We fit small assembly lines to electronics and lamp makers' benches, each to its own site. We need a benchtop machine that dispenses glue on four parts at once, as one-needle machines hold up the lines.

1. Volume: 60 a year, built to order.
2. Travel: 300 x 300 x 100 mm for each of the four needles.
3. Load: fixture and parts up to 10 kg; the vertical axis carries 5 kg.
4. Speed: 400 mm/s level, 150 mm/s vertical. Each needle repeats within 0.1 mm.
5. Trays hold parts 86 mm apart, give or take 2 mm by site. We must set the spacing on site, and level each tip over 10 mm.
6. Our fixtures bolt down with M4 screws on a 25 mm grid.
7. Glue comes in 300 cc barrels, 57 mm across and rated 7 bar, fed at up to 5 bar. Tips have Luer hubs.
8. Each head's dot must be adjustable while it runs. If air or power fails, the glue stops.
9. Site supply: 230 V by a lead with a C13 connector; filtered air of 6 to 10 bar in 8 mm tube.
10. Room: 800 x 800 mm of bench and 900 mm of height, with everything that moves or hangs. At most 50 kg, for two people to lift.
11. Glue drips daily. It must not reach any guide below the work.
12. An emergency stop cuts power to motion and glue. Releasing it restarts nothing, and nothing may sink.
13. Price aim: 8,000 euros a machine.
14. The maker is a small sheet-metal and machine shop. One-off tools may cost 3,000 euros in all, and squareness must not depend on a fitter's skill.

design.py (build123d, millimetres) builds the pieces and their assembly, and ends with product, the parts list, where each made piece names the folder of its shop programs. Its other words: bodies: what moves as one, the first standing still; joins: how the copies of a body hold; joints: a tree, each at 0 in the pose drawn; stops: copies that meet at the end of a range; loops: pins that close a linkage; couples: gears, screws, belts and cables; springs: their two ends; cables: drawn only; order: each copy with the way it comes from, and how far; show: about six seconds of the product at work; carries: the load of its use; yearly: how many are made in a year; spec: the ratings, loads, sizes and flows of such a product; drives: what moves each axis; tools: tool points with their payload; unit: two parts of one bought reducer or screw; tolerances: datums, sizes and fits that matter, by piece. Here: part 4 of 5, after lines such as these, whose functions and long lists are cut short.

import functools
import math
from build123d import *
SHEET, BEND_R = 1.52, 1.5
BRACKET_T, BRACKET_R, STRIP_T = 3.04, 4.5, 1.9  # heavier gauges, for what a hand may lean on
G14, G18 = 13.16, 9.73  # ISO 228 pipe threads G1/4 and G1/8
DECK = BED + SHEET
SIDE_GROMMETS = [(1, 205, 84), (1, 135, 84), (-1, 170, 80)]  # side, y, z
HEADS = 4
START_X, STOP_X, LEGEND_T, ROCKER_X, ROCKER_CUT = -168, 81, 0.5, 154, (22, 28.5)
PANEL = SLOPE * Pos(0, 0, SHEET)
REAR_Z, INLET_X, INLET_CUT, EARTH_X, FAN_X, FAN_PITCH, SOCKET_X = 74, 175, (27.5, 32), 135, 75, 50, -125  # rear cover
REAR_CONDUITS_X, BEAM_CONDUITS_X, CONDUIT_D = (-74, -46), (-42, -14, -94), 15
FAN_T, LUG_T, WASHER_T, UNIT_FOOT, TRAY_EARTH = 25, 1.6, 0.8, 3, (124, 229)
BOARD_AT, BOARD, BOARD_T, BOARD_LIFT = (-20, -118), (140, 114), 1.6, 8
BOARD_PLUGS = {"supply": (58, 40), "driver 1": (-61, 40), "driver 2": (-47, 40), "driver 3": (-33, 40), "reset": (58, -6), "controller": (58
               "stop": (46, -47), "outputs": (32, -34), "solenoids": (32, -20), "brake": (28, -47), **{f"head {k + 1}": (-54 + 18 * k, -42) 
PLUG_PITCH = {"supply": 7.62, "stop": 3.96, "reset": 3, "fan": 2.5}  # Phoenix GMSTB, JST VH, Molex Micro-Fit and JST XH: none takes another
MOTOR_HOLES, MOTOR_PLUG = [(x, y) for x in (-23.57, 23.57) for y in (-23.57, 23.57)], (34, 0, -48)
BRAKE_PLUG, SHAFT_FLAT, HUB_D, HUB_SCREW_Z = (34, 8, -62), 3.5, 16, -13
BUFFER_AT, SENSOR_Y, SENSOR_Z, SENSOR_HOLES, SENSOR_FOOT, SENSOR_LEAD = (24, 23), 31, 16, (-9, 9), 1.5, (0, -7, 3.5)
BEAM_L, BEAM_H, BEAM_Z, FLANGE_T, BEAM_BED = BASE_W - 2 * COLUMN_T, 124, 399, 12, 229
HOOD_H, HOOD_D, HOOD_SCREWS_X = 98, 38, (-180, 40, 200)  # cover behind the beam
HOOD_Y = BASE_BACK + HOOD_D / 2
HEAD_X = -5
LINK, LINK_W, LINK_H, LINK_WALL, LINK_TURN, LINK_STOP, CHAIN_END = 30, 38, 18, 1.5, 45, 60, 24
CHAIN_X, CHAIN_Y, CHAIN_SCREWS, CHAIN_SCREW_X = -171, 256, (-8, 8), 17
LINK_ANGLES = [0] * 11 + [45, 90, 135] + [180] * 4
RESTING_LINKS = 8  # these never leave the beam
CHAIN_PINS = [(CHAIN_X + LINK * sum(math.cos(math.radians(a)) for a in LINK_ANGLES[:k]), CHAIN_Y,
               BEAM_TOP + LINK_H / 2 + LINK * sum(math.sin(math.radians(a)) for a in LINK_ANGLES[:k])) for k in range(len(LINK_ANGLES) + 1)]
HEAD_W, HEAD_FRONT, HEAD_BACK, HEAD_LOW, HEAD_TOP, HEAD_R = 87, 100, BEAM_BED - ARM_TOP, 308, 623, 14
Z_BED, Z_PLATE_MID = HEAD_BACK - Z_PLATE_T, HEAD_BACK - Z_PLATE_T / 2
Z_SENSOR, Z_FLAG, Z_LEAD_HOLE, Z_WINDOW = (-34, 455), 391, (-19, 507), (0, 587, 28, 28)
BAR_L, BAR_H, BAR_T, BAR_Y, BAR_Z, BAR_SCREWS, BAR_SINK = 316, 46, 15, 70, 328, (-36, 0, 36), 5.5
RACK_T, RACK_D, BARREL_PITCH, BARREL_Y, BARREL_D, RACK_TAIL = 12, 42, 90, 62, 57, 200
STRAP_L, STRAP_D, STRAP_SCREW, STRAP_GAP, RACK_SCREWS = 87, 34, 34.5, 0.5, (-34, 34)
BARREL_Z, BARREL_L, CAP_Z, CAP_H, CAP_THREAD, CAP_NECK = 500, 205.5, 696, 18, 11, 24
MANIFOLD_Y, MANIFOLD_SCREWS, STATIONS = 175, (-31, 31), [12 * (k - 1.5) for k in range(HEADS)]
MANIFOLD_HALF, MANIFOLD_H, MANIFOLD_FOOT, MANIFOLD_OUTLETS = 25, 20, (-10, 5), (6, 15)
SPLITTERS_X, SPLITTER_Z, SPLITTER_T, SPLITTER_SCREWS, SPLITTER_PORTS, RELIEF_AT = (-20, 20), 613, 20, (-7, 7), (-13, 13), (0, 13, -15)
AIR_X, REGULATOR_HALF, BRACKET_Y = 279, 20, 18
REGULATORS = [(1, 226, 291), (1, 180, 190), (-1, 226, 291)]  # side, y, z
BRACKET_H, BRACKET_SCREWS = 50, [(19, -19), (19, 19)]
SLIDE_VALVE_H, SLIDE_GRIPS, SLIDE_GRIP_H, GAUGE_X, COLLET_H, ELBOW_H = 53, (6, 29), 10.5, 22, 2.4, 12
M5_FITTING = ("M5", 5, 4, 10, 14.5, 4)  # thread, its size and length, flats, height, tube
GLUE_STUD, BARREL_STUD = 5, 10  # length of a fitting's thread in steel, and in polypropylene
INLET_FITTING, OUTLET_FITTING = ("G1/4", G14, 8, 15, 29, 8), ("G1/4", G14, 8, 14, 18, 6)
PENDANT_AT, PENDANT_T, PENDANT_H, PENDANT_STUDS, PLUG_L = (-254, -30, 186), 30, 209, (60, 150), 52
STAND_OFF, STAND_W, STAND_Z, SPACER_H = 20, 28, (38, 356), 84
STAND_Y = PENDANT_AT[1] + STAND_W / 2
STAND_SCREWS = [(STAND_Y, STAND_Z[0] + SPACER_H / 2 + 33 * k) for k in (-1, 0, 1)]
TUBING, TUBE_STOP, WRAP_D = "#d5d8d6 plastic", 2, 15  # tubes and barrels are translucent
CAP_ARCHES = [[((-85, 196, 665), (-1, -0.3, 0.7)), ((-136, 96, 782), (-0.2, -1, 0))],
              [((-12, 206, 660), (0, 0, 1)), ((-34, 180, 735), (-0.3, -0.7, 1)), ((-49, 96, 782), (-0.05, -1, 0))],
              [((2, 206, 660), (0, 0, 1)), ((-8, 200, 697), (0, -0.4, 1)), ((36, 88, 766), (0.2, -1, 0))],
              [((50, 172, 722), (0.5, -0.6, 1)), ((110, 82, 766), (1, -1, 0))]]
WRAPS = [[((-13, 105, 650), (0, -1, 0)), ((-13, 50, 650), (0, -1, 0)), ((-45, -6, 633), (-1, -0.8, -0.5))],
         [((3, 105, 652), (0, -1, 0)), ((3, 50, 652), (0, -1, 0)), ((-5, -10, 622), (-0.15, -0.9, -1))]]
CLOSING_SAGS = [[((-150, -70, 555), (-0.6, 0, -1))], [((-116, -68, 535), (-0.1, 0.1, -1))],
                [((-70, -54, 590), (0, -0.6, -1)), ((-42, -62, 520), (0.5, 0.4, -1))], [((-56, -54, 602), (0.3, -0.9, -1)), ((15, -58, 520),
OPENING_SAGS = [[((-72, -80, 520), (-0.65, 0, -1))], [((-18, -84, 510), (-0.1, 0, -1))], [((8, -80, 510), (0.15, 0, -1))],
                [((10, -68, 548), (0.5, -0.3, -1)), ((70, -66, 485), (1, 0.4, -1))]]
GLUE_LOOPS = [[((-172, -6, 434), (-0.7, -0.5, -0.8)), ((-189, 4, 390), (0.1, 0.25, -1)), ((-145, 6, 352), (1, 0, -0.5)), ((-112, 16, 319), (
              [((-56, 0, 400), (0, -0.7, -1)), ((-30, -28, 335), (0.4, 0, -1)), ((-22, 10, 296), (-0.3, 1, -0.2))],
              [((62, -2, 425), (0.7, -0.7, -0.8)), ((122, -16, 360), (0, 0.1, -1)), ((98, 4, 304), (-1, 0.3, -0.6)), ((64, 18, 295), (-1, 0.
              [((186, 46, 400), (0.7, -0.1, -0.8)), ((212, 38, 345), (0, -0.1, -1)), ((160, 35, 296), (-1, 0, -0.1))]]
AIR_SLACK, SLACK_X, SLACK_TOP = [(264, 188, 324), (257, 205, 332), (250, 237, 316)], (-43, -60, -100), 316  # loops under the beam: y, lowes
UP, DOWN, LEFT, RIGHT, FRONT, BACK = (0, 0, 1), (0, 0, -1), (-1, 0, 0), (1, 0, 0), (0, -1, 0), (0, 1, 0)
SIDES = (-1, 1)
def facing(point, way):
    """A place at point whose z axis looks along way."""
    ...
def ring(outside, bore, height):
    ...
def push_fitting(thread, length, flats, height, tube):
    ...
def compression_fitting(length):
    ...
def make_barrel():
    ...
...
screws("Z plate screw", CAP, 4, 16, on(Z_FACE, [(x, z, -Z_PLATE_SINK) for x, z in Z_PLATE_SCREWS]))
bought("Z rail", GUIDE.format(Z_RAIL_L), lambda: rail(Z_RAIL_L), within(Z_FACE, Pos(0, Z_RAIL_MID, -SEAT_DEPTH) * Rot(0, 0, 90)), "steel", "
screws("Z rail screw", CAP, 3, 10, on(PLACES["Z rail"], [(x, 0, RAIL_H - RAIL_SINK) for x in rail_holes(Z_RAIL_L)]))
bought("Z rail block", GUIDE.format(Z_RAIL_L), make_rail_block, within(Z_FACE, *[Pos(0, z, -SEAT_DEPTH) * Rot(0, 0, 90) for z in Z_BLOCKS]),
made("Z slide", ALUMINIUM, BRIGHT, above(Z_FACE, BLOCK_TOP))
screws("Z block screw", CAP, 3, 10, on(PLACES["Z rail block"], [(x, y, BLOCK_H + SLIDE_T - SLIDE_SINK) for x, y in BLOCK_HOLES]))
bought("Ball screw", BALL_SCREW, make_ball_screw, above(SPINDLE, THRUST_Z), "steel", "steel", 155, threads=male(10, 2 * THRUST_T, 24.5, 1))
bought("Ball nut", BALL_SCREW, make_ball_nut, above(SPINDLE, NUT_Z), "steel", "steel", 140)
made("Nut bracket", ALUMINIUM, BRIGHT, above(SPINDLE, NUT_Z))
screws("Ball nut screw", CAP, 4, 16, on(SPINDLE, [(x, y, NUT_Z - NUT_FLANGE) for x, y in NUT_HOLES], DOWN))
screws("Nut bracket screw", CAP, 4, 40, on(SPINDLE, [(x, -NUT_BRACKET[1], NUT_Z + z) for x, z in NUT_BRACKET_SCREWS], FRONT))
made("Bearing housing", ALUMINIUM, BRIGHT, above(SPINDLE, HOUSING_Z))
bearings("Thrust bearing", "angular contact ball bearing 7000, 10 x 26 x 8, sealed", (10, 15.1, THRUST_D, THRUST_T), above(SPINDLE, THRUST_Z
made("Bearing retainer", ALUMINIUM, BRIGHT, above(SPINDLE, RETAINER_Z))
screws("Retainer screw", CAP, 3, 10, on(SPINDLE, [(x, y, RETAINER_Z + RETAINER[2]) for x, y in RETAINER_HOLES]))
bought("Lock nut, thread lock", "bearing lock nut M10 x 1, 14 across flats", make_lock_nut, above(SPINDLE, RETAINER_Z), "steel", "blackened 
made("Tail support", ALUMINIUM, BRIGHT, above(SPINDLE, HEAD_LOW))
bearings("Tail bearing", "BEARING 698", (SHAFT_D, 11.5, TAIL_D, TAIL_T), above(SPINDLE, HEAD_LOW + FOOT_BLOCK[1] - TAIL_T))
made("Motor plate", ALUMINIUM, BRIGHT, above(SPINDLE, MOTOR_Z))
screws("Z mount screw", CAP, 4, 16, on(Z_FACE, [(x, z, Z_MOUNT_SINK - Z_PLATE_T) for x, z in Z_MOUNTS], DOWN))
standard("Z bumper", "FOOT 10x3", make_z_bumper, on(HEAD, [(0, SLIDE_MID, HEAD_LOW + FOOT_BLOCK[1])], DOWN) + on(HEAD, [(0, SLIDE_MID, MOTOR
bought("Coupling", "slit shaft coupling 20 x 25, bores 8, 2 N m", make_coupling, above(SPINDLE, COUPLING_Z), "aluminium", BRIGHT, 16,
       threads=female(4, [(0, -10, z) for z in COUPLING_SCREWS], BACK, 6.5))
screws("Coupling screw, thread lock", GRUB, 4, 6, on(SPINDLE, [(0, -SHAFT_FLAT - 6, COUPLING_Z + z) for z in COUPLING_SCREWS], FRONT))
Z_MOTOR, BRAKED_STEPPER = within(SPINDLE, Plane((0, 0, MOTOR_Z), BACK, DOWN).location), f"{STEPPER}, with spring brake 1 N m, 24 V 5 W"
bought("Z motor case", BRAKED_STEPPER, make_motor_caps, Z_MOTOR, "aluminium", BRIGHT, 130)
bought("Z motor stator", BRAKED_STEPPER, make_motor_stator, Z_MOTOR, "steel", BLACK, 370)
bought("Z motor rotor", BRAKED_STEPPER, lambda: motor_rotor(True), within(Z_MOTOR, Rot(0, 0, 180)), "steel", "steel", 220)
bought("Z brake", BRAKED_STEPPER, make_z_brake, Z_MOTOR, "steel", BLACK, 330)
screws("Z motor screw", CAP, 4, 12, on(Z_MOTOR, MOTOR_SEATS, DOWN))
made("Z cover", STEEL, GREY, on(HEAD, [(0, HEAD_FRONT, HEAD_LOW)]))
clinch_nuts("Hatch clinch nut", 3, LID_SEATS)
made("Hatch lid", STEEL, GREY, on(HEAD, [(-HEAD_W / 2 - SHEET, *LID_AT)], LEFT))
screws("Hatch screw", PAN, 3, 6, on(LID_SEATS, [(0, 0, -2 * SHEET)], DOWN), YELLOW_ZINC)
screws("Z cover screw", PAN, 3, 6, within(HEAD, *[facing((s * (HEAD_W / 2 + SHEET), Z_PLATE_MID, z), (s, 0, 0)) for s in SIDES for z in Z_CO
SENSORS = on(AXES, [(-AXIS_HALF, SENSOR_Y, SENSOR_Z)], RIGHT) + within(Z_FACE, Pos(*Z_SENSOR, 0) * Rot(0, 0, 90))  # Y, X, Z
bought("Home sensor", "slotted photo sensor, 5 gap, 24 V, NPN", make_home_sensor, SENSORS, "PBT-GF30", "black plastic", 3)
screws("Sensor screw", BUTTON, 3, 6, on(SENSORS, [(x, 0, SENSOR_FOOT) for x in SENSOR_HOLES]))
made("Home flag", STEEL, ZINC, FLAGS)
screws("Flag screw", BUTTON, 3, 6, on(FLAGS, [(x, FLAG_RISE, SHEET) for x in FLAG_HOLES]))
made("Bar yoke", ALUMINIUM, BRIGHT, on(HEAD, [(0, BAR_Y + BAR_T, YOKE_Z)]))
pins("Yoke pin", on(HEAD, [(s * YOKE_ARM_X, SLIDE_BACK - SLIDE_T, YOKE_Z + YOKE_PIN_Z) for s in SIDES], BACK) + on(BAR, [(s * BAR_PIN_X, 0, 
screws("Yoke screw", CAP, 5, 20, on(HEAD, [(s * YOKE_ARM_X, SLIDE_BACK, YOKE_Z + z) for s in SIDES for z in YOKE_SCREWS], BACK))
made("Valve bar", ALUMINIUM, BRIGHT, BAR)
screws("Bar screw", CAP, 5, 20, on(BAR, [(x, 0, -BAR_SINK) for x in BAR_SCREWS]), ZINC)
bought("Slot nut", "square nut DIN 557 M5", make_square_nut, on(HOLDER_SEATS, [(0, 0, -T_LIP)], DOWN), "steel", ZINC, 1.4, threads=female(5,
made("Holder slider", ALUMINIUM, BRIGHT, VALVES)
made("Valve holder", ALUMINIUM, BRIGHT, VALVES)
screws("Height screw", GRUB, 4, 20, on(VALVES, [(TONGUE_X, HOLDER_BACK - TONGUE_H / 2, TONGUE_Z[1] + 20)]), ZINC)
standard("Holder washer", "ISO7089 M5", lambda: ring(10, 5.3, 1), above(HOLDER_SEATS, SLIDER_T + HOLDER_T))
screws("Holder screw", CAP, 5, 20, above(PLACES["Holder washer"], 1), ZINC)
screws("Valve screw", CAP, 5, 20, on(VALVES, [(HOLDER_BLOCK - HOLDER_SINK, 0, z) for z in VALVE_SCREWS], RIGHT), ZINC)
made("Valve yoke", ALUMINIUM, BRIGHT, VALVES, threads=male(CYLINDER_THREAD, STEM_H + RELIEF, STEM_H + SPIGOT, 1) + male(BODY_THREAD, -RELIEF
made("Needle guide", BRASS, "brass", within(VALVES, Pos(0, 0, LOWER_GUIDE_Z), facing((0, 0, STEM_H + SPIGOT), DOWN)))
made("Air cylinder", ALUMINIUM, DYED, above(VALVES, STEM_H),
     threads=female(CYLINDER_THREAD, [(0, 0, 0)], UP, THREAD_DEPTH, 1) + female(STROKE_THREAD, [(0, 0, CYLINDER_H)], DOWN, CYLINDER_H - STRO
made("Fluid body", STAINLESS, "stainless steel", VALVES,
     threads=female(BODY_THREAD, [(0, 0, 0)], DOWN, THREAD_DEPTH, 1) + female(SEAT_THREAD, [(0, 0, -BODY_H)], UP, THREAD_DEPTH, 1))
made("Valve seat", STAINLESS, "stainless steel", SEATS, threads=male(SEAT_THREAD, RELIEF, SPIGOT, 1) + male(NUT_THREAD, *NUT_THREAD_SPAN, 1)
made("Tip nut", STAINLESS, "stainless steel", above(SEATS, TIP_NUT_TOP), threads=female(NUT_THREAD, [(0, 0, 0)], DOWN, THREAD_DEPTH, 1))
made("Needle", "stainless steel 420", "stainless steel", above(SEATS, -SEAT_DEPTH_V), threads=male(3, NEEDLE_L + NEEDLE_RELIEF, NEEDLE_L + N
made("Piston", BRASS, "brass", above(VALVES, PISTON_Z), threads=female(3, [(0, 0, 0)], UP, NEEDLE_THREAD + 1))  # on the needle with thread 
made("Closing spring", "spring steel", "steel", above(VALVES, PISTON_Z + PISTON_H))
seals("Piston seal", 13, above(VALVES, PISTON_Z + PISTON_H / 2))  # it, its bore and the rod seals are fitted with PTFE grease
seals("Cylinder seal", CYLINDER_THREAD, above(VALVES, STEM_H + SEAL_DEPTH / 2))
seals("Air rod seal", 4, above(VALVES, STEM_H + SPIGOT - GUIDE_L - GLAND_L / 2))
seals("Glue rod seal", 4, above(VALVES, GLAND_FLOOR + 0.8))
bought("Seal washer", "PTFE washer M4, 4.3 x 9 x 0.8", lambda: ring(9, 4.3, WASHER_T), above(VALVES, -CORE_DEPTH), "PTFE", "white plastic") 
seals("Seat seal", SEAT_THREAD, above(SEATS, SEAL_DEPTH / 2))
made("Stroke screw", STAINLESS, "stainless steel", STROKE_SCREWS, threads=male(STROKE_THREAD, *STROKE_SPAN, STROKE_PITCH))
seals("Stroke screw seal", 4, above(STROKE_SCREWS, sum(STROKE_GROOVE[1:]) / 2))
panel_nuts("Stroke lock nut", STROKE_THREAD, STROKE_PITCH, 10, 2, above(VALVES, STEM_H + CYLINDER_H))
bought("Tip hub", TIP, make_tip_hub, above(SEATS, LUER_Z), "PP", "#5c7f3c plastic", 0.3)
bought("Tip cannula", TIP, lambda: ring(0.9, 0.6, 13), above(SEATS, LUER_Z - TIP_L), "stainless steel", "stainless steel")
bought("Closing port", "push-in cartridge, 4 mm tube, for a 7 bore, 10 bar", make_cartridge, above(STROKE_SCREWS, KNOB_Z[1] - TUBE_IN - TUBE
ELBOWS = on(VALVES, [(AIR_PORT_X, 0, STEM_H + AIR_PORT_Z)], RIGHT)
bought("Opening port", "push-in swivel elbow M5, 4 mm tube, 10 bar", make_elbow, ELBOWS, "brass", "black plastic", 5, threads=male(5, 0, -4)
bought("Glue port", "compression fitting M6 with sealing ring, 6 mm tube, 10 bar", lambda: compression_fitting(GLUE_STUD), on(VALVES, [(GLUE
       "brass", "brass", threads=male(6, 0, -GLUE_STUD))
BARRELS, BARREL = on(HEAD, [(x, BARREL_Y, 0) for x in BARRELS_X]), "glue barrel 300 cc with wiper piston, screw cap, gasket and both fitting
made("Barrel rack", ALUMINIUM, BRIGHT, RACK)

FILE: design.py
screws("Rack screw", CAP, 5, 16, on(HEAD, [(x, Z_PLATE_MID, HEAD_TOP + RACK_T - BAR_SINK) for x in RACK_SCREWS]))
made("Barrel clamp", ALUMINIUM, BRIGHT, above(BARRELS, HEAD_TOP))
screws("Barrel clamp screw", CAP, 5, 45, on(PLACES["Barrel clamp"], [(s * STRAP_SCREW, -STRAP_D, RACK_T / 2) for s in SIDES], FRONT))
bought("Barrel", BARREL, make_barrel, above(BARRELS, BARREL_Z), "PP", "#d9dad6 plastic", threads=female(6, [(0, 0, 0)], UP, BARREL_STUD + 0.7) + male(BARREL_D + 3, BARREL_L - 10, BARREL_L, 2))
bought("Barrel cap", BARREL, make_barrel_cap, above(BARRELS, CAP_Z), "PP", "#178a5c plastic",
       threads=female(5, [(0, 0, CAP_NECK)], DOWN, CAP_NECK - CAP_THREAD) + female(BARREL_D + 3, [(0, 0, 0)], UP, CAP_THREAD, 2))
bought("Barrel gasket", BARREL, lambda: ring(BARREL_D + 2, BARREL_D - 4, 1.8), above(BARRELS, BARREL_Z + BARREL_L - 0.15), "rubber NBR", "black rubber", 1)
bought("Barrel piston", BARREL, make_barrel_piston, above(BARRELS, CAP_Z - 4), "HDPE", "white plastic", 4)
bought("Barrel outlet", BARREL, lambda: compression_fitting(BARREL_STUD), on(BARRELS, [(0, 0, BARREL_Z)], DOWN), "stainless steel", "stainless steel", threads=male(6, 0, -BARREL_STUD))
bought("Barrel inlet", BARREL, lambda: push_fitting(5, BARREL_STUD, *M5_FITTING[3:]), above(BARRELS, CAP_Z + CAP_NECK), "brass", "black plastic", threads=male(5, 0, -BARREL_STUD))
MANIFOLD = on(HEAD, [(0, MANIFOLD_Y, HEAD_TOP + RACK_T)])
bought("Manifold", "manifold with four 5/2 solenoid valves 24 V 1 W, internal pilot, 1.5 to 7 bar", make_manifold, MANIFOLD, "aluminium", "#2b2f33 plastic", 230)
screws("Manifold screw", CAP, 4, 12, on(MANIFOLD, [(x, MANIFOLD_FOOT[0], MANIFOLD_FOOT[1]) for x in MANIFOLD_SCREWS]))
SPLITTERS = on(HEAD, [(x, HEAD_BACK, SPLITTER_Z) for x in SPLITTERS_X])
bought("Air splitter", "push-in distributor, one 6 mm to two 4 mm tubes and a G1/8 port, 10 bar", make_air_splitter, SPLITTERS, "PBT-GF30", "black plastic", 24,
       threads=female(G18, [RELIEF_AT], UP, 8))
bought("Relief valve", "safety valve G1/8, set to 5.5 bar, 400 l/min", make_relief_valve, on(SPLITTERS, [RELIEF_AT], DOWN), "brass", "brass", 20, threads=male(G18, 0, -6))
screws("Splitter screw", CAP, 3, 25, on(SPLITTERS, [(x, SPLITTER_T, 0) for x in SPLITTER_SCREWS], BACK))

# ---------------------------------------------------------------- air supply, from a filtered line of 6 to 10 bar: barrels 1 and 2, barrels 3 and 4, valves
AIR_STATIONS = [Pos(side * AIR_X, y, z) for side, y, z in REGULATORS]
AIR_SETS = AIR_STATIONS[:2] + within(AIR_STATIONS[2:], Rot(0, 180, 0))  # the left one has its gauge in the other side port
made("Regulator bracket", STRONG_STEEL, YELLOW_ZINC, on(AIR_SETS, [(WALL - AIR_X, BRACKET_Y, 0)]))
screws("Bracket screw", PAN, 4, 10, on(PLACES["Regulator bracket"], [(BRACKET_T, y, z) for y, z in BRACKET_SCREWS], RIGHT), YELLOW_ZINC)
bought("Regulator", "air pressure regulator G1/4, 0.5 to 7 bar, panel neck M30", make_regulator, AIR_SETS, "zinc", BLACK, 170,
       threads=[*female(G14, [(0, 0, REGULATOR_HALF)], DOWN, 10), *female(G14, [(0, 0, -REGULATOR_HALF)], UP, 10), *female(G18, [(GAUGE_X, 0, 0)], LEFT, 11),
                {"male": True, "d": 30, "pitch": 1.5, "from": [0, BRACKET_Y, 0], "to": [0, BRACKET_Y + 10, 0]}])
panel_nuts("Regulator nut", 30, 1.5, 34, 6, on(AIR_SETS, [(0, BRACKET_Y + BRACKET_T, 0)], BACK), "acetal (POM)", "black plastic")
GAUGES, GAUGE = on(AIR_SETS, [(GAUGE_X, 0, 0)], RIGHT), "pressure gauge 40, 0 to 10 bar, G1/8 at the back"
bought("Gauge stem", GAUGE, make_gauge_stem, GAUGES, "brass", "brass", threads=male(G18, 0, -8))
bought("Gauge case", GAUGE, make_gauge_case, GAUGES, "steel", BLACK, 45)
bought("Gauge dial", GAUGE, make_gauge_dial, GAUGES, "aluminium", "white paint", 1)
bought("Gauge window", GAUGE, make_gauge_window, GAUGES, "acrylic", "clear", 1)
SHUT_OFFS, SHUT_OFF = above(AIR_STATIONS, REGULATOR_HALF), "hand slide valve 3/2, G1/4, 10 bar"
bought("Slide valve", SHUT_OFF, make_slide_valve, SHUT_OFFS, "brass", "chrome", 70, threads=male(G14, 0, -8) + female(G14, [(0, 0, SLIDE_VALVE_H)], DOWN, 10))
bought("Slide valve grip", SHUT_OFF, make_slide_valve_grip, above(SHUT_OFFS, *SLIDE_GRIPS), "aluminium", "#1f7fc4 paint", 5)
fittings("Air inlet", INLET_FITTING, above(SHUT_OFFS, SLIDE_VALVE_H), "brass")
fittings("Air outlet", OUTLET_FITTING, on(AIR_STATIONS, [(0, 0, -REGULATOR_HALF)], DOWN), "brass")

# ---------------------------------------------------------------- teach pendant
STANDS, PENDANT = on(BENCH, [(-WALL, y, z) for y, z in STAND_SCREWS], LEFT), on(BENCH, [PENDANT_AT], FRONT)
made("Holder spacer", ALUMINIUM, BRIGHT, on(BENCH, [(-WALL - STAND_OFF, STAND_Y, STAND_Z[0])], RIGHT))
made("Pendant holder", STEEL, GREY, [Pos(*PENDANT_AT[:2], 0)])
screws("Spacer screw", PAN, 4, 25, above(STANDS, STAND_OFF + SHEET), YELLOW_ZINC)
KEYS = above(PENDANT, PENDANT_T - KEY_SINK)
PENDANT_PARTS = {
    "Pendant case": (make_pendant_case, PENDANT, "#dcdcd0", 280),
    "Pendant grip": (make_pendant_grip, within(PENDANT, Location(), Pos(0, 0, PENDANT_T) * Rot(0, 180, 0)), "#e0571c", 15),
    "Pendant bezel": (make_pendant_bezel, KEYS, "#a9b0ad", 4),
    "Pendant screen": (lambda: tile(SCREEN, 1, 0.6), on(KEYS, [(0, SCREEN_Y, 0)]), "#4fe0f0", 4),
    "Pendant keypad": (make_pendant_keypad, KEYS, "#b9c4c2", 10),
    "Pendant jog key": (make_pendant_jog_key, on(KEYS, [(*JOG_AT, 1)]), "#4f86c0", None),
    "Pendant run key": (lambda: tile((17, 17), 8, 1.6), on(KEYS, [(0, 103, 1)]), "#e2c02c", None),
    "Pendant side key": (lambda: tile((10, 14), 3, 1.6), on(KEYS, [(s * 19.5, 100, 1) for s in SIDES]), "#e2c02c", None),
    "Pendant clear key": (lambda: tile((10.5, 7.5), 1.5, 1.4), on(KEYS, [(19.5, 64, 1)]), "#c0342c", None),
    "Pendant plug": (make_pendant_plug, above(PENDANT, PENDANT_T / 2), "#a6a79c", 20),
}
for part_name, (part_shape, part_places, colour, mass) in PENDANT_PARTS.items():
    bought(part_name, "teach pendant 24 V 2 W with colour screen, keypad and DE-9 lead", part_shape, part_places, "ABS", f"{colour} plastic", mass)


if __name__ == "__main__":
    assembly = Compound(children=[
        *copies("Frame plate"),  # Frame plate
        *copies("Side frame"),  # Side frame
        *copies("Frame screw"),  # Frame screw
        *copies("Column dowel"),  # Column dowel
        *copies("Base shell"),  # Base shell
        *copies("Left wall"),  # Left wall
        *copies("Right wall"),  # Right wall
        *copies("Panel clinch nut"),  # Panel clinch nut
        *copies("Wall clinch nut"),  # Wall clinch nut
        *copies("Side grommet"),  # Side grommet
        *copies("Bottom tray"),  # Bottom tray
        *copies("Rim clinch nut"),  # Rim clinch nut
        *copies("Tray screw"),  # Tray screw
        *copies("Foot stud"),  # Foot stud
        *copies("Foot pad"),  # Foot pad
        *copies("Power supply"),  # Power supply
        *copies("Supply screw"),  # Supply screw
        *copies("Stepper driver"),  # Stepper driver
        *copies("Motion controller"),  # Motion controller
        *copies("Earth bar"),  # Earth bar
        *copies("Unit clinch nut"),  # Unit clinch nut
        *copies("Unit screw"),  # Unit screw
        *copies("Board standoff"),  # Board standoff
        *copies("Relay board"),  # Relay board
        *copies("Board screw"),  # Board screw
        *copies("Front panel"),  # Front panel
        *copies("Panel screw"),  # Panel screw
        *copies("Start button"),  # Start button
        *copies("Start lens"),  # Start lens
        *copies("Start nut"),  # Start nut
        *copies("Head switch"),  # Head switch
        *copies("Head switch lever"),  # Head switch lever
        *copies("Head switch nut"),  # Head switch nut
        *copies("Purge button"),  # Purge button
        *copies("Purge cap"),  # Purge cap
        *copies("Purge nut"),  # Purge nut
        *copies("Stop legend disc"),  # Stop legend disc
        *copies("Stop button"),  # Stop button
        *copies("Stop head"),  # Stop head
        *copies("Stop contacts"),  # Stop contacts
        *copies("Stop nut"),  # Stop nut
        *copies("Mains switch"),  # Mains switch
        *copies("Mains rocker"),  # Mains rocker
        *copies("Rear cover"),  # Rear cover
        *copies("Rear screw"),  # Rear screw
        *copies("Mains inlet"),  # Mains inlet
        *copies("Earth stud"),  # Earth stud
        *copies("Deck earth stud"),  # Deck earth stud
        *copies("Earth lug"),  # Earth lug
        *copies("Earth lock washer"),  # Earth lock washer
        *copies("Earth nut"),  # Earth nut
        *copies("Fan frame"),  # Fan frame
        *copies("Fan rotor"),  # Fan rotor
        *copies("Fan screw"),  # Fan screw
        *copies("Fan nut"),  # Fan nut
        *copies("Pendant socket"),  # Pendant socket
        *copies("Socket nut"),  # Socket nut
        *copies("Harness grommet"),  # Harness grommet
        *copies("Cable tie"),  # Cable tie
        *copies("Rail"),  # Rail
        *copies("Rail screw"),  # Rail screw
        *copies("Rail block"),  # Rail block
        *copies("Y saddle"),  # Y saddle
        *copies("X carriage"),  # X carriage
        *copies("Block screw"),  # Block screw
        *copies("Motor case"),  # Motor case
        *copies("Motor stator"),  # Motor stator
        *copies("Motor rotor"),  # Motor rotor
        *copies("Motor screw"),  # Motor screw
        *copies("Drive pulley"),  # Drive pulley
        *copies("Pulley flat screw, thread lock"),  # Pulley flat screw, thread lock
        *copies("Pulley side screw, thread lock"),  # Pulley side screw, thread lock
        *copies("Idler fork"),  # Idler fork
        *copies("Idler pulley"),  # Idler pulley
        *copies("Idler bearing inner ring"),  # Idler bearing inner ring
        *copies("Idler bearing outer ring"),  # Idler bearing outer ring
        *copies("Idler spacer"),  # Idler spacer
        *copies("Idler shim"),  # Idler shim
        *copies("Idler pin"),  # Idler pin
        *copies("Fork nut plate"),  # Fork nut plate
        *copies("Fork washer"),  # Fork washer
        *copies("Fork screw"),  # Fork screw
        *copies("Belt"),  # Belt
        *copies("Belt anchor"),  # Belt anchor
        *copies("Belt clamp"),  # Belt clamp
        *copies("Belt clamp screw"),  # Belt clamp screw
        *copies("Anchor screw"),  # Anchor screw
        *copies("End block"),  # End block
        *copies("End block screw"),  # End block screw
        *copies("Tension screw"),  # Tension screw
        *copies("Buffer stud"),  # Buffer stud
        *copies("Buffer"),  # Buffer
        *copies("Y cover"),  # Y cover
        *copies("Y cover screw"),  # Y cover screw
        *copies("Table"),  # Table
        *copies("Table pin"),  # Table pin
        *copies("Table screw"),  # Table screw
        *copies("Beam"),  # Beam
        *copies("Left column"),  # Left column
        *copies("Right column"),  # Right column
        *copies("Beam pin"),  # Beam pin
        *copies("Beam screw"),  # Beam screw
        *copies("Column screw"),  # Column screw
        *copies("X cover"),  # X cover
        *copies("X cover screw"),  # X cover screw
        *copies("Beam hood"),  # Beam hood
        *copies("Hood screw"),  # Hood screw
        *copies("Chain link"),  # Chain link
        *copies("Chain fixed end"),  # Chain fixed end
        *copies("Chain moving end"),  # Chain moving end
        *copies("Chain screw"),  # Chain screw
        *copies("Chain bracket"),  # Chain bracket
        *copies("Chain clinch nut"),  # Chain clinch nut
        *copies("Chain bracket screw"),  # Chain bracket screw
        *copies("Z plate"),  # Z plate
        *copies("Carriage pin"),  # Carriage pin
        *copies("Spindle pin"),  # Spindle pin
        *copies("Z plate screw"),  # Z plate screw
        *copies("Z rail"),  # Z rail
        *copies("Z rail screw"),  # Z rail screw
        *copies("Z rail block"),  # Z rail block
        *copies("Z slide"),  # Z slide
        *copies("Z block screw"),  # Z block screw
        *copies("Ball screw"),  # Ball screw
        *copies("Ball nut"),  # Ball nut
        *copies("Nut bracket"),  # Nut bracket
        *copies("Ball nut screw"),  # Ball nut screw
        *copies("Nut bracket screw"),  # Nut bracket screw
        *copies("Bearing housing"),  # Bearing housing
        *copies("Thrust bearing inner ring"),  # Thrust bearing inner ring
        *copies("Thrust bearing outer ring"),  # Thrust bearing outer ring
        *copies("Bearing retainer"),  # Bearing retainer
        *copies("Retainer screw"),  # Retainer screw
        *copies("Lock nut, thread lock"),  # Lock nut, thread lock
        *copies("Tail support"),  # Tail support
        *copies("Tail bearing inner ring"),  # Tail bearing inner ring
        *copies("Tail bearing outer ring"),  # Tail bearing outer ring
        *copies("Motor plate"),  # Motor plate
        *copies("Z mount screw"),  # Z mount screw
        *copies("Z bumper"),  # Z bumper
        *copies("Coupling"),  # Coupling
        *copies("Coupling screw, thread lock"),  # Coupling screw, thread lock
        *copies("Z motor case"),  # Z motor case
        *copies("Z motor stator"),  # Z motor stator
        *copies("Z motor rotor"),  # Z motor rotor
        *copies("Z brake"),  # Z brake
        *copies("Z motor screw"),  # Z motor screw
        *copies("Z cover"),  # Z cover
        *copies("Hatch clinch nut"),  # Hatch clinch nut
        *copies("Hatch lid"),  # Hatch lid
        *copies("Hatch screw"),  # Hatch screw
        *copies("Z cover screw"),  # Z cover screw
        *copies("Home sensor"),  # Home sensor
        *copies("Sensor screw"),  # Sensor screw
        *copies("Home flag"),  # Home flag
        *copies("Flag screw"),  # Flag screw
        *copies("Bar yoke"),  # Bar yoke
        *copies("Yoke pin"),  # Yoke pin
        *copies("Yoke screw"),  # Yoke screw
        *copies("Valve bar"),  # Valve bar
        *copies("Bar screw"),  # Bar screw
        *copies("Slot nut"),  # Slot nut
        *copies("Holder slider"),  # Holder slider
        *copies("Valve holder"),  # Valve holder
        *copies("Height screw"),  # Height screw
        *copies("Holder washer"),  # Holder washer
        *copies("Holder screw"),  # Holder screw
        *copies("Valve screw"),  # Valve screw
        *copies("Valve yoke"),  # Valve yoke
        *copies("Needle guide"),  # Needle guide
        *copies("Air cylinder"),  # Air cylinder
        *copies("Fluid body"),  # Fluid body
        *copies("Valve seat"),  # Valve seat
        *copies("Tip nut"),  # Tip nut
        *copies("Needle"),  # Needle
        *copies("Piston"),  # Piston
        *copies("Closing spring"),  # Closing spring
        *copies("Piston seal"),  # Piston seal
        *copies("Cylinder seal"),  # Cylinder seal
        *copies("Air rod seal"),  # Air rod seal
        *copies("Glue rod seal"),  # Glue rod seal
        *copies("Seal washer"),  # Seal washer
        *copies("Seat seal"),  # Seat seal

        *copies("Stroke screw"),  # Stroke screw
        *copies("Stroke screw seal"),  # Stroke screw seal
        *copies("Stroke lock nut"),  # Stroke lock nut
        *copies("Tip hub"),  # Tip hub
        *copies("Tip cannula"),  # Tip cannula
        *copies("Closing port"),  # Closing port
        *copies("Opening port"),  # Opening port
        *copies("Glue port"),  # Glue port
        *copies("Barrel rack"),  # Barrel rack
        *copies("Rack screw"),  # Rack screw
        *copies("Barrel clamp"),  # Barrel clamp
        *copies("Barrel clamp screw"),  # Barrel clamp screw
        *copies("Barrel"),  # Barrel
        *copies("Barrel cap"),  # Barrel cap
        *copies("Barrel gasket"),  # Barrel gasket
        *copies("Barrel piston"),  # Barrel piston
        *copies("Barrel outlet"),  # Barrel outlet
        *copies("Barrel inlet"),  # Barrel inlet
        *copies("Manifold"),  # Manifold
        *copies("Manifold screw"),  # Manifold screw
        *copies("Air splitter"),  # Air splitter
        *copies("Relief valve"),  # Relief valve
        *copies("Splitter screw"),  # Splitter screw
        *copies("Regulator bracket"),  # Regulator bracket
        *copies("Bracket screw"),  # Bracket screw
        *copies("Regulator"),  # Regulator
        *copies("Regulator nut"),  # Regulator nut
        *copies("Gauge stem"),  # Gauge stem
        *copies("Gauge case"),  # Gauge case
        *copies("Gauge dial"),  # Gauge dial
        *copies("Gauge window"),  # Gauge window
        *copies("Slide valve"),  # Slide valve
        *copies("Slide valve grip"),  # Slide valve grip
        *copies("Air inlet"),  # Air inlet
        *copies("Air outlet"),  # Air outlet
        *copies("Holder spacer"),  # Holder spacer
        *copies("Pendant holder"),  # Pendant holder
        *copies("Spacer screw"),  # Spacer screw
        *copies("Pendant case"),  # Pendant case
        *copies("Pendant grip"),  # Pendant grip
        *copies("Pendant bezel"),  # Pendant bezel
        *copies("Pendant screen"),  # Pendant screen
        *copies("Pendant keypad"),  # Pendant keypad
        *copies("Pendant jog key"),  # Pendant jog key
        *copies("Pendant run key"),  # Pendant run key
        *copies("Pendant side key"),  # Pendant side key
        *copies("Pendant clear key"),  # Pendant clear key
        *copies("Pendant plug"),  # Pendant plug
    ])


# ================================================================ cables and tubes: each ends in its socket, without its plug, ferrule or receptacle
def numbers(vector):
    return [round(v, 2) + 0.0 for v in Vector(vector)]


def spot(place, x=0, y=0, z=0):
    return (place * Pos(x, y, z)).position


def along(place, way):
    return spot(place, *way) - place.position


def station(body, point, way):
    return body, Vector(point), Vector(way).normalized()


def bent(body, d, *corners):
    """Stations along straight runs, rounded at each corner to five diameters, or to what the runs leave."""
    points = [Vector(c) for c in corners]
    ways = [(b - a).normalized() for a, b in zip(points, points[1:])]
    wanted = [0, *[5 * d * math.tan(math.radians(a.get_angle(b)) / 2) for a, b in zip(ways, ways[1:])], 0]
    share = [min(1, (b - a).length / (u + v + 0.01)) for a, b, u, v in zip(points, points[1:], wanted, wanted[1:])]
    stations = [station(body, points[0], ways[0])]
    for k, corner in enumerate(points[1:-1]):
        reach = wanted[k + 1] * min(share[k:k + 2])
        stations += [station(body, corner - ways[k] * reach, ways[k]), station(body, corner + ways[k + 1] * reach, ways[k + 1])]
    return [*stations, station(body, points[-1], ways[-1])]


def beside(stations, a, b):
    """The same way, for one strand of a bundle."""
    side, strand = Vector(RIGHT), []
    for body, point, way in stations:
        side = (side - way * side.dot(way)).normalized()
        strand.append((body, point + side * a + way.cross(side) * b, way))
    return strand


def cable(d, finish, stations):
    apart = [s for s, before in zip(stations, [None, *stations]) if not before or (s[1] - before[1]).length > 1]
    return {"d": d, "finish": finish, "through": [[body, numbers(point), numbers(way)] for body, point, way in apart]}


def plugged(point, height):
    """Corners from an upright plug or terminal to the height at which its lead crosses the base."""
    return [point, Vector(point.X, point.Y, height)]


def tagged(place, x, y, z, length=15):
    """Corners from a tag on the back of a panel part."""
    return [spot(place, x, y, z), spot(place, x, y, z - length)]


def lead(d, colour, start, end):
    return cable(d, f"{colour} rubber", bent("frame", d, *start, *end[::-1]))


def board_pin(plug, height, offset=0):
    x, y = BOARD_PLUGS[plug]
    return plugged(spot(RELAY_BOARD, x + offset, y, BOARD_T), height)


def board_pole(plug, height, side):
    return board_pin(plug, height, side * PLUG_PITCH[plug] / 2)


def controller_plug(plug, height, offset=0):
    return plugged(spot(CONTROLLER, *CONTROLLER_PLUGS[plug]) + Vector(offset, 0, 0), height)


def driver_plug(k, plug, height):
    return plugged(spot(DRIVERS[k], *DRIVER_PLUGS[plug]), height)


def supply_terminal(k, height):
    return plugged(spot(SUPPLY, *SUPPLY_TERMINALS[k]), height)


def earth_way(k, height):
    return plugged(spot(PLACES["Earth bar"][0], *EARTH_WAYS[k]), height)


def base_wiring():
    (lug, tray_lug, panel_lug, deck_lug), rocker = PLACES["Earth lug"], ROCKER[0]
    earth, tray_earth, panel_earth, deck_earth = [[spot(place, x, 0, 2.2) for x in (14, 23.5)] for place in PLACES["Earth lug"]]
    leads = [lead(2.5, "green", earth_way(0, 92), [*deck_earth, spot(deck_lug, 23.5, 0, 26.5)]),
             lead(2.5, "green", earth_way(1, 72), [*panel_earth, spot(panel_lug, 23.5, 0, 36)]),
             lead(2.5, "green", earth_way(2, 64), supply_terminal(6, 64)),
             lead(2.5, "green", earth_way(3, 50), [*tray_earth, spot(tray_lug, 23.5, 0, 28.5)]),
             lead(2.5, "green", earth_way(4, REAR_Z), earth),
             lead(2.5, "green", earth_way(5, 84), tagged(INLET, *INLET_TABS[2], -32, 12))]
    for colour, tab, s, terminal in (("brown", INLET_TABS[0], 1, 8), ("blue", INLET_TABS[1], -1, 7)):
        leads += [lead(2.5, colour, tagged(INLET, *tab, -32, 30), tagged(rocker, s * 5.5, 5, -26)), lead(2.5, colour, tagged(rocker, s * 5.5, -5, -26), supply_terminal(terminal, 58))]
    for colour, s, terminal in (("red", -1, 0), ("black", 1, 3)):
        leads += [lead(2.8, colour, supply_terminal(terminal, 62), board_pole("supply", 62, s)),
                  lead(1.6, colour, tagged(START[0], s * 3, 3, -28), controller_plug("start", 70, s * 2)),
                  lead(1.6, colour, [*tagged(START[0], s * 3, -3, -28), (START_X + 20, -140 - 3 * s, 56)], board_pole("reset", 56, s)),
                  lead(1.6, colour, tagged(STOP[0], -5.2, s * 6, -47, 10), board_pole("stop", 50 + 3 * s, s)),
                  lead(1.6, colour, [*tagged(STOP[0], 5.2, s * 6, -47, 10), (STOP_X + 3 * s, -150, 72)], controller_plug("stop", 72, s * 2)),
                  lead(1.6, colour, [spot(FAN_AT[0], s - 18, -27, FAN_T), spot(FAN_AT[0], s - 18, -27, 50)], board_pole("fan", 68, s))]
        for k in range(HEADS):
            leads += [lead(1.6, colour, tagged(TOGGLES[k], s * 2.5, 0, -13.9), board_pin(f"head {k + 1}", 62, s * 1.25 - 2.5)),
                      lead(1.6, colour, tagged(PURGES[k], s * 2.5, 0, -23, 8), board_pin(f"head {k + 1}", 50, s * 1.25 + 2.5))]
    for k in range(3):
        leads += [lead(4, "red", board_pin(f"driver {k + 1}", 64), driver_plug(k, "power", 64)), lead(4, "grey", controller_plug(f"step {k + 1}", 74), driver_plug(k, "signal", 74))]
    plug = spot(MOTORS[0], *MOTOR_PLUG)
    motor_lead = driver_plug(2, "motor", plug.Z)
    return [*leads, lead(4, "red", board_pin("controller", 78), controller_plug("power", 78)), lead(4, "grey", board_pin("outputs", 76), controller_plug("outputs", 76)),
            lead(5, "black", [plug, (plug.X, motor_lead[0].Y, plug.Z)], motor_lead),
            lead(2.5, "black", [*plugged(spot(SENSORS[0], *SENSOR_LEAD), 100), (SENSOR_Y + 4, 170, 100)], controller_plug("home 3", 100))]


def harness(k):
    """From just outside the rear cover, back and up to just below the hood."""
    low, high = REAR_CONDUITS_X[k], BEAM_CONDUITS_X[k]
    return bent("frame", CONDUIT_D, (low, REAR + 6, REAR_Z), (low, REAR + 66, REAR_Z), (low, REAR + 66, REAR_Z + 75), (high, HOOD_Y, 300), (high, HOOD_Y, BEAM_Z - HOOD_H / 2 - 6))


def up_the_harness(k, d, offset, start, slack=None):
    """Stations from the corners in the base to just inside the hood; an air tube leaves the wrap and hangs in a loop before its own grommet."""
    strand = beside(harness(k), *offset)
    if slack:
        (y, z, top), (right, middle, left), (_, leaves, way) = slack, SLACK_X, strand[-3]
        end = strand[-1][1] + Vector(BEAM_CONDUITS_X[2] - BEAM_CONDUITS_X[k], 0, 0)
        strand[-2:] = bent("frame", d, leaves, leaves + way * 30, (right, y, top), (right, y, z + 45), (middle, y, z), (left, y, z), (end.X, end.Y, SLACK_TOP), end)
    mouth, top = strand[0][1], strand[-1][1]
    return [*bent("frame", d, *start, mouth - Vector(0, 45, 0), mouth), *strand, station("frame", top + Vector(0, 0, 10), UP)]


def to_the_beam(k, d, offset, start, end):
    stations = up_the_harness(k, d, offset, start)
    top = stations[-1][1]
    return cable(d, "black rubber", stations + bent("frame", d, top, (top.X, top.Y, end[0].Z), *end))


def link_body(k):
    return "frame" if k < RESTING_LINKS else f"chain link {k + 1}"


def to_the_head(k, d, finish, offset, start, lane, end, slack=None):
    """Up a harness, round the beam's end and through the drag chain in its lane, then forward to the corners at its end."""
    stations = up_the_harness(k, d, offset, start, slack)
    top, y, turn = stations[-1][1], CHAIN_Y + lane[0], 6.5 - BEAM_L / 2
    low, high = CHAIN_PINS[0][2] + lane[1], CHAIN_PINS[-1][2] - lane[1]
    under, rises = CHAIN_PINS[0][2] - 45 - lane[1], HEAD_X - abs(end[0].X - HEAD_X)
    stations += bent("frame", d, top, (top.X, top.Y, under), (-150, y, under), (turn - lane[1], y, under), (turn - lane[1], y, low), (CHAIN_X, y, low))
    stations += [station(link_body(n), spot(link, LINK / 2, *lane), along(link, RIGHT)) for n, link in enumerate(PLACES["Chain link"]) if n >= RESTING_LINKS - 1]
    return cable(d, finish, stations + bent("head", d, (CHAIN_PINS[-1][0] - 20, y, high), (rises, y, high), (end[0].X, y, end[0].Z), *end))


def air_feed(k):
    """Corners from an air set's outlet, through the side wall and across the base."""
    side, y, z = SIDE_GROMMETS[k]
    outlet = spot(PLACES["Air outlet"][k], z=TUBE_STOP)
    clear, crossing = AIR_X + 26 if side > 0 else -AIR_X, min(y, 150)  # round the lower regulator's knob, and in front of the Y motor
    past = [(clear, y, z)] if k else [(clear, outlet.Y, REGULATORS[1][2] + 8), (clear, outlet.Y - 5, DECK + 20), (WALL + 20, y, z)]
    return [outlet, outlet - Vector(0, 0, 34), *past, (side * 190, y, z), (side * 120, crossing, z), (REAR_CONDUITS_X[1] + 3 * side, crossing, z + 4 * k)]

def gantry_wiring():
    x_home, z_home = spot(SENSORS[1], *SENSOR_LEAD), spot(SENSORS[2], 0, SENSOR_LEAD[1], 9)
    hole = spot(Z_FACE[0], *Z_LEAD_HOLE, 9)
    return [*[cable(CONDUIT_D, "black plastic", harness(k)) for k in range(2)],  # spiral wraps
            to_the_beam(0, 5, (3.6, 1.5), driver_plug(1, "motor", 92), [spot(MOTORS[1], 80, 0, MOTOR_PLUG[2]), spot(MOTORS[1], *MOTOR_PLUG)]),
            to_the_beam(1, 2.5, (0, 4.8), controller_plug("home 2", 96), [Vector(x_home.X, HOOD_Y + 8, x_home.Z), x_home]),
            to_the_head(0, 5, "black rubber", (-3.6, 1.5), driver_plug(0, "motor", 100), (-11.5, -2.5), [spot(Z_MOTOR[0], *MOTOR_PLUG)]),
            to_the_head(0, 2.5, "black rubber", (0, 4.8), controller_plug("home 1", 92), (-9.8, 4.8), [hole, Vector(hole.X, hole.Y, z_home.Z), z_home]),
            to_the_head(0, 3, "black rubber", (-4.2, -2.8), board_pin("brake", 106), (-10, 1.8), [spot(Z_MOTOR[0], *BRAKE_PLUG)]),
            to_the_head(0, 4, "black rubber", (0, -3), board_pin("solenoids", 100), (12.6, 4), [spot(MANIFOLD[0], 0, MANIFOLD_HALF, MANIFOLD_H + 7)]),
            to_the_head(1, 6, TUBING, (3.2, 1.5), air_feed(0), (1, 0), [spot(SPLITTERS[0], y=SPLITTER_T / 2)], AIR_SLACK[0]),
            to_the_head(1, 6, TUBING, (-3.2, 1.5), air_feed(1), (7.3, 0), [spot(SPLITTERS[1], y=SPLITTER_T / 2)], AIR_SLACK[1]),
            to_the_head(1, 6, TUBING, (0, -3.6), air_feed(2), (-5.3, 0), [spot(MANIFOLD[0], 0, MANIFOLD_HALF - 10, MANIFOLD_H / 2)], AIR_SLACK[2])]


def into(body, fitting):
    """Stations down a push-in fitting's bore."""
    return [station(body, spot(fitting, z=z), along(fitting, DOWN)) for z in (20, TUBE_STOP)]


def head_tubes():
    tubes = [cable(WRAP_D, "black plastic", [station("head", *s) for s in wrap]) for wrap in WRAPS]
    tubes.append(cable(9, "black plastic", [station("head", *s) for s in CAP_ARCHES[2][:2]]))  # the wrap's end runs up one tube
    for k, x in enumerate(STATIONS):
        offset = (2.1 * SIDES[k // 2], 2.1 * SIDES[k % 2])
        ports = into("valve bar", PLACES["Closing port"][k]), into("valve bar", ELBOWS[k] * facing((0, -2 * TUBE_STOP, ELBOW_H), BACK))
        for z, wrap, sag, port in zip(MANIFOLD_OUTLETS[::-1], WRAPS, (CLOSING_SAGS[k], OPENING_SAGS[k]), ports):
            start = [station("head", spot(MANIFOLD[0], x, y - MANIFOLD_HALF, z), FRONT) for y in (10, -4)]
            tubes.append(cable(4, TUBING, [*start, *beside([station("head", *s) for s in wrap], *offset), *[station("head", *s) for s in sag], *port]))
        start = [station("head", spot(SPLITTERS[k // 2], SPLITTER_PORTS[k % 2], 14, z), UP) for z in (-7, 12)]
        tubes.append(cable(4, TUBING, [*start, *[station("head", *s) for s in CAP_ARCHES[k]], *into("head", PLACES["Barrel inlet"][k])]))
        outlet = [station("head", spot(PLACES["Barrel outlet"][k], z=z), DOWN) for z in (TUBE_STOP, 18)]
        tubes.append(cable(6, TUBING, [*outlet, *[station("valve bar", *s) for s in GLUE_LOOPS[k]], *into("valve bar", PLACES["Glue port"][k])]))
    return tubes


# ================================================================ order of assembly
def each(*names, share=(0, 1)):
    """The copies of these pieces; share (k, n) takes the k-th of n equal runs of each."""
    k, n = share
    return [f"{name}-{i + 1}" for name in names for i in range(len(PLACES[name]) * k // n, len(PLACES[name]) * (k + 1) // n)]


def rings(name):
    return f"{name} inner ring", f"{name} outer ring"


def put(way, travel, *names, share=(0, 1)):
    return [{"put": each(*names, share=share), "from": [round(v, 4) + 0.0 for v in Vector(way)], "travel": travel}]


def in_turn(way, travel, *names, share=(0, 1)):
    """One step for each name, all from the same side."""
    return [step for name in names for step in put(way, travel, *([name] if isinstance(name, str) else name), share=share)]


def group(name, way, travel, *steps):
    return [{"group": name, "steps": sum(steps, [])}, {**put(way, travel)[0], "put": [f"@{name}"]}]


def belt_axis_order(k, before_slide):
    label, one = "YX"[k], (k, 2)
    up, down, left, right, back = [along(AXES[k], way) for way in (UP, DOWN, LEFT, RIGHT, BACK)]
    first, second = (2 * k, 4), (2 * k + 1, 4)
    wheel = group(f"{label} idler wheel", up, 30, put(up, 20, "Idler pulley", share=one),
                  in_turn(down, 15, rings("Idler bearing"), "Idler shim", share=first), put(up, 20, "Idler spacer", share=one),
                  in_turn(up, 15, rings("Idler bearing"), "Idler shim", share=second))
    return sum([
        in_turn(up, 50, "Rail", "Rail screw", share=one),
        put(left, 420, "Rail block", share=one),
        group(f"{label} motor", down, 70, put(up, 20, "Motor case", "Motor stator", "Motor rotor", share=one), put(up, 30, "Drive pulley", share=one),
              put(right, 30, "Pulley flat screw, thread lock", share=one), put(back, 30, "Pulley side screw, thread lock", share=one)),
        put(down, 70, "Motor screw", share=one),
        group(f"{label} belt", up, 50, in_turn(up, 30, "Belt", "Belt anchor", share=one), in_turn(back, 20, "Belt clamp", "Belt clamp screw", share=one),
              wheel, put(right, 40, "Idler fork", share=one), put(up, 35, "Idler pin", share=one)),  # the wheel lies in the loop before the pin closes the fork
        put((down, up)[k], 20, "Fork nut plate", share=one),
        in_turn((up, down)[k], 50, "Fork washer", "Fork screw", share=one),
        before_slide,
        group(f"{label} slide", up, 50, in_turn(up, 20, *(("Y saddle", "Table pin"), ("X carriage", "Carriage pin"))[k]), in_turn(left, 20, "Home flag", "Flag screw", share=(k, 3))),
        in_turn(up, 30, "Block screw", "Anchor screw", share=one),
        group(f"{label} far end", up, 50, put(up, 20, "End block", share=first), put(left, 20, "Buffer stud", "Buffer", share=first)),
        group(f"{label} home end", up, 50, put(up, 20, "End block", share=second), put(right, 20, "Buffer stud", "Buffer", share=second),
              in_turn(right, 20, "Home sensor", "Sensor screw", share=(k, 3))),
        put(down, 60, "End block screw", share=one),
        put(right, 30, "Tension screw", share=one)], [])


def valve_order(k):
    one = (k, HEADS)
    return group(f"valve {k + 1}", FRONT, 60,
                 in_turn(UP, 20, "Valve yoke", "Air rod seal", "Cylinder seal", share=one),
                 put(UP, 20, "Needle guide", share=(2 * k + 1, 2 * HEADS)), put(DOWN, 20, "Needle guide", share=(2 * k, 2 * HEADS)),
                 group(f"needle {k + 1}", UP, 130, in_turn(UP, 20, "Needle", "Piston", "Piston seal", share=one)),
                 in_turn(UP, 50, "Closing spring", "Air cylinder", share=one),
                 group(f"adjuster {k + 1}", UP, 30, in_turn(UP, 20, "Stroke screw", "Closing port", share=one), in_turn(DOWN, 20, "Stroke lock nut", "Stroke screw seal", share=one)),
                 group(f"body {k + 1}", DOWN, 70, in_turn(UP, 20, "Fluid body", "Glue rod seal", "Seal washer", share=one)),
                 in_turn(DOWN, 70, "Seat seal", "Valve seat", ("Tip hub", "Tip cannula"), "Tip nut", share=one),
                 in_turn(RIGHT, 50, "Opening port", "Glue port", "Valve holder", "Valve screw", share=one), put(UP, 25, "Height screw", share=one))


def tied(k):
    return [{"put": each("Cable tie", share=(k, 2)), "in_place": "tied"}]


def earth_lug(k):
    return in_turn(along(EARTH_SEATS[k], UP), 15, "Earth lug", "Earth lock washer", "Earth nut", share=(k, len(EARTH_SEATS)))


def earth_point(k):
    return put(along(EARTH[k], DOWN), 15, "Earth stud", share=(k, len(EARTH))) + earth_lug(k)


OUT, IN = along(PANEL, UP), along(PANEL, DOWN)
ORDER = sum([
    in_turn(UP, 40, "Side frame", "Frame plate", "Frame screw"),
    belt_axis_order(0, group("shell", UP, 200, in_turn(UP, 25, ("Left wall", "Right wall"), "Base shell", "Deck earth stud"),
                             put(IN, 10, "Panel clinch nut"), put(RIGHT, 10, "Wall clinch nut"),
                             *[put((side, 0, 0), 10, "Side grommet", share=(k, 3)) for k, (side, _, _) in enumerate(SIDE_GROMMETS)])),
    in_turn(UP, 50, "Y cover", "Y cover screw", "Table", "Table screw"),
    group("gantry", UP, 50, put(UP, 20, "Beam"), belt_axis_order(1, []), in_turn(FRONT, 30, "X cover", "X cover screw"),
          put(LEFT, 15, "Beam pin", share=(0, 2)), put(RIGHT, 15, "Beam pin", share=(1, 2)),
          put(LEFT, 30, "Left column"), put(RIGHT, 30, "Right column"), put(DOWN, 20, "Column dowel"), put(LEFT, 40, "Beam screw", share=(0, 2)), put(RIGHT, 40, "Beam screw", share=(1, 2))),
    put(DOWN, 110, "Column screw"), earth_lug(3),

    in_turn(FRONT, 40, "Z plate", "Z plate screw", "Z rail", "Z rail screw"),
    in_turn(FRONT, 20, "Home sensor", "Sensor screw", share=(2, 3)),
    put(UP, 270, "Z rail block"),
    group("Z slide", FRONT, 40, put(FRONT, 20, "Z slide"), in_turn(BACK, 20, "Home flag", "Flag screw", share=(2, 3))),
    put(FRONT, 20, "Z block screw"),
    group("Z spindle", FRONT, 80, in_turn(UP, 150, ("Ball screw", "Ball nut"), "Nut bracket"), put(DOWN, 80, "Ball nut screw"),
          group("thrust end", UP, 60, put(UP, 20, "Bearing housing"), put(BACK, 15, "Spindle pin", share=(0, 3)), *[put(UP, 30, *rings("Thrust bearing"), share=(k, 2)) for k in range(2)],
                in_turn(UP, 20, "Bearing retainer", "Retainer screw")),
          in_turn(UP, 40, "Lock nut, thread lock", "Coupling"),
          group("tail end", DOWN, 30, in_turn(UP, 20, "Tail support", rings("Tail bearing")), put(BACK, 15, "Spindle pin", share=(1, 3)), put(UP, 10, "Z bumper", share=(0, 2)))),
    group("motor shelf", UP, 110, put(UP, 20, "Motor plate"), put(BACK, 15, "Spindle pin", share=(2, 3)), put(DOWN, 10, "Z bumper", share=(1, 2)))[:1],
    [{"put": ["@motor shelf"], "path": [[0, -6, 0], [0, 0, 110]]}],  # down over the coupling, then back into its pin holes
    put(BACK, 30, "Z mount screw"),
    put(FRONT, 50, "Nut bracket screw"),

    in_turn(UP, 120, ("Z motor case", "Z motor stator", "Z motor rotor", "Z brake"), "Z motor screw"),
    put(FRONT, 30, "Coupling screw, thread lock"),
    group("head cover", UP, 330, put(UP, 20, "Z cover"), put(RIGHT, 10, "Hatch clinch nut")),
    in_turn(LEFT, 20, "Hatch lid", "Hatch screw"),
    put(LEFT, 20, "Z cover screw", share=(0, 2)), put(RIGHT, 20, "Z cover screw", share=(1, 2)),
    group("yoke", FRONT, 80, put(FRONT, 20, "Bar yoke"), put(BACK, 15, "Yoke pin", share=(0, 2)), put(FRONT, 15, "Yoke pin", share=(1, 2))),
    put(BACK, 22, "Yoke screw"),
    group("bar", FRONT, 30, put(FRONT, 20, "Valve bar"), put(RIGHT, BAR_L, "Slot nut")),
    in_turn(FRONT, 30, "Bar screw", "Holder slider"),
    *[valve_order(k) for k in range(HEADS)],
    in_turn(FRONT, 60, "Holder washer", "Holder screw"),
    group("chain shelf", BACK, 40, put(BACK, 20, "Chain bracket"), put(DOWN, 10, "Chain clinch nut")),
    in_turn(BACK, 30, "Chain bracket screw", "Air splitter", "Splitter screw"), put(DOWN, 10, "Relief valve"),
    [{"put": [link], "in_place": "threaded"} for link in each("Chain fixed end", "Chain link", "Chain moving end")],  # it comes snapped together and is laid on whole
    in_turn(UP, 40, "Chain screw", "Barrel rack", "Rack screw", "Manifold", "Manifold screw"),
    in_turn(FRONT, 80, "Barrel", "Barrel clamp", "Barrel clamp screw"),
    put(DOWN, 15, "Barrel outlet"), in_turn(UP, 30, "Barrel piston", "Barrel gasket", "Barrel cap", "Barrel inlet"),

    *[in_turn((side, 0, 0), 60, "Regulator bracket", "Bracket screw", share=(k, 3)) for k, (side, _, _) in enumerate(REGULATORS)],
    put(FRONT, 70, "Regulator"), put(BACK, 50, "Regulator nut"),
    *[put((side, 0, 0), 20, "Gauge stem", "Gauge case", "Gauge dial", "Gauge window", share=(k, 3)) for k, (side, _, _) in enumerate(REGULATORS)],
    in_turn(UP, 15, ("Slide valve", "Slide valve grip"), "Air inlet"),
    put(DOWN, 15, "Air outlet"),

    group("tray", DOWN, 60, put(UP, 20, "Bottom tray"), *[put(way, 10, "Rim clinch nut", share=(k, 3)) for k, way in enumerate((RIGHT, LEFT, FRONT))],
          put(DOWN, 12, "Unit clinch nut", "Board standoff"), earth_point(1),
          in_turn(UP, 50, "Power supply", "Stepper driver", "Motion controller", "Earth bar", "Unit screw", "Relay board", "Board screw"), put(DOWN, 12, "Supply screw")),
    put(DOWN, 30, "Foot stud", "Foot pad"),
    put(LEFT, 15, "Tray screw", share=(0, 2)), put(RIGHT, 15, "Tray screw", share=(1, 2)),
    group("controls", OUT, 70, put(OUT, 40, "Front panel"), earth_point(2),
          in_turn(OUT, 40, ("Start button", "Start lens"), ("Purge button", "Purge cap"), "Stop legend disc", ("Stop button", "Stop head"), ("Mains switch", "Mains rocker")),
          in_turn(IN, 40, ("Head switch", "Head switch lever"), "Start nut", "Purge nut", "Stop nut", "Stop contacts"), put(OUT, 25, "Head switch nut")),
    put(OUT, 15, "Panel screw"),
    group("rear", BACK, 50, in_turn(BACK, 45, "Rear cover", "Mains inlet", "Pendant socket"), put(BACK, 10, "Harness grommet", share=(0, 2)), tied(0),
          earth_point(0), in_turn(FRONT, 40, "Socket nut", ("Fan frame", "Fan rotor")), put(BACK, 45, "Fan screw"), put(FRONT, 20, "Fan nut")),
    put(BACK, 15, "Rear screw"),
    group("hood", BACK, 40, put(BACK, 20, "Beam hood"), put(DOWN, 10, "Harness grommet", share=(1, 2)), tied(1)),
    put(BACK, 45, "Hood screw"),
    in_turn(LEFT, 40, "Holder spacer", "Pendant holder", "Spacer screw"),
    [{"put": each(*PENDANT_PARTS), "path": [[0, 0, 8], [0, -20, 0]]}]], [])


# ================================================================ motion
def pairs(first, second, how, share=(0, 1)):
    """Joins each copy of the first piece to the copy of the second that it sits on."""
    small, large = each(first, share=share), each(second)
    return [[copy, large[k * len(large) // len(small)], how] for k, copy in enumerate(small)]


def joint(name, kind, base, at, axis, moves=None, **more):
    return {"name": name, "type": kind, "on": base, "moves": moves or name, "at": [round(v, 3) for v in Vector(at)], "axis": numbers(axis), **more}


def riders(k):
    return each("Rail block", "Block screw", "Belt anchor", "Belt clamp", "Belt clamp screw", "Anchor screw", share=(k, 2)) + each("Home flag", "Flag screw", share=(k, 3))


def run_of(first, last):
    names = list(PIECES)
    return names[names.index(first):names.index(last) + 1]


MOVING_LINKS = range(RESTING_LINKS, len(LINK_ANGLES))
NEEDLES, NEEDLE_PARTS = [f"needle {k + 1}" for k in range(HEADS)], ("Needle", "Piston", "Piston seal")
BODIES = {
    "frame": each("Frame plate"),
    "table": riders(0) + each("Y saddle", "Table", "Table pin", "Table screw"),
    "head": [*riders(1), *each("Home sensor", "Sensor screw", share=(2, 3)), *each("Chain screw", share=(1, 2)),
             *each("X carriage", "Chain moving end", *run_of("Chain bracket", "Z rail screw"), "Bearing housing", "Thrust bearing outer ring", "Bearing retainer", "Retainer screw",
                   "Tail support", "Tail bearing outer ring", "Motor plate", "Z mount screw", "Z bumper", "Z motor case", "Z motor stator", *run_of("Z brake", "Z cover screw"),
                   *run_of("Barrel rack", "Splitter screw"))],
    "valve bar": [*each("Z rail block", "Z slide", "Z block screw", *run_of("Ball nut", "Nut bracket screw")), *each("Home flag", "Flag screw", share=(2, 3)),
                  *each(*[name for name in run_of("Bar yoke", "Glue port") if name not in NEEDLE_PARTS])],
    "z motor": each("Ball screw", "Thrust bearing inner ring", "Tail bearing inner ring", "Lock nut, thread lock", "Coupling", "Coupling screw, thread lock", "Z motor rotor"),
    **{f"{axis} motor": each("Motor rotor", "Drive pulley", "Pulley flat screw, thread lock", "Pulley side screw, thread lock", share=(k, 2)) for k, axis in enumerate("yx")},
    **{f"{axis} idler": each("Idler pulley", "Idler bearing outer ring", share=(k, 2)) for k, axis in enumerate("yx")},
    **{needle: each(*NEEDLE_PARTS, share=(k, HEADS)) for k, needle in enumerate(NEEDLES)},
    **{link_body(k): [f"Chain link-{k + 1}"] for k in MOVING_LINKS},
}


def link_bend(k, x=0):
    """The angle at the pin of link k when the head stands at x, a whole number of double pitches."""
    return LINK_TURN * (0 <= k - LINK_ANGLES.index(LINK_TURN) - x // (2 * LINK) < 180 // LINK_TURN)


def chain_joint(k):
    """A link bends one way as far as its peg; in the air it may also sag back by a degree."""
    free = {"limp": True} if k > RESTING_LINKS else {}
    return joint(link_body(k), "hinge", link_body(k - 1), CHAIN_PINS[k], FRONT, range=[-link_bend(k) - len(free), LINK_STOP - link_bend(k)], **free)


def traverse(start, end, seconds):
    loose = [min(LINK_ANGLES.index(LINK_TURN) + max(start, end) // (2 * LINK) + n, MOVING_LINKS[-1]) for n in (1, 3)]
    return {"move": {"x": end, **{link_body(k): link_bend(k, end) - link_bend(k) for k in MOVING_LINKS if k not in loose}}, "seconds": seconds, "steady": True}


def dispense(lift):
    return {"move": dict.fromkeys(NEEDLES, lift), "seconds": 0.15}


SWEEP = [2 * LINK * k for k in (0, 1, 2, 1, 0, -1, -2, -1, 0)]
product = {
    "name": "Four-head benchtop glue dispensing robot",
    "yearly": 60,
    "pieces": PIECES,
    "bodies": BODIES,
    "joins": [
        *pairs("Column dowel", "Left column", "press", (0, 2)), *pairs("Column dowel", "Right column", "press", (1, 2)),
        *pairs("Beam pin", "Beam", "press"), *pairs("Table pin", "Y saddle", "press"), *pairs("Carriage pin", "X carriage", "press"), *pairs("Yoke pin", "Bar yoke", "press"),
        *[pair for k, block in enumerate(("Bearing housing", "Tail support", "Motor plate")) for pair in pairs("Spindle pin", block, "press", (k, 3))],
        *pairs("Closing port", "Stroke screw", "press"), *pairs("Hatch clinch nut", "Z cover", "press"),
        *pairs("Panel clinch nut", "Base shell", "press"), *pairs("Wall clinch nut", "Left wall", "press"),
        *pairs("Left wall", "Base shell", "weld"), *pairs("Right wall", "Base shell", "weld"),
        *pairs("Rim clinch nut", "Bottom tray", "press"), *pairs("Unit clinch nut", "Bottom tray", "press"), *pairs("Board standoff", "Bottom tray", "press"),
        *pairs("Chain clinch nut", "Chain bracket", "press"),
        *[[*pair, "press"] for pair in zip(each("Earth stud", "Deck earth stud"), each("Rear cover", "Bottom tray", "Front panel", "Base shell"))],
        *pairs("Mains switch", "Front panel", "snap"), *pairs("Mains inlet", "Rear cover", "snap"),
        *pairs("Idler pin", "Idler fork", "press"), *pairs("Idler bearing outer ring", "Idler pulley", "press"),
        *pairs("Tail bearing inner ring", "Ball screw", "press"), *pairs("Needle guide", "Valve yoke", "press"),
        *pairs("Z bumper", "Tail support", "glue", (0, 2)), *pairs("Z bumper", "Motor plate", "glue", (1, 2)),
        *pairs("Barrel clamp", "Barrel", "clamp"), *pairs("Pendant case", "Pendant holder", "rests"),
        *pairs("Barrel piston", "Barrel", "press"),  # its lip grips the wall, and it slides down as the glue is used
    ],
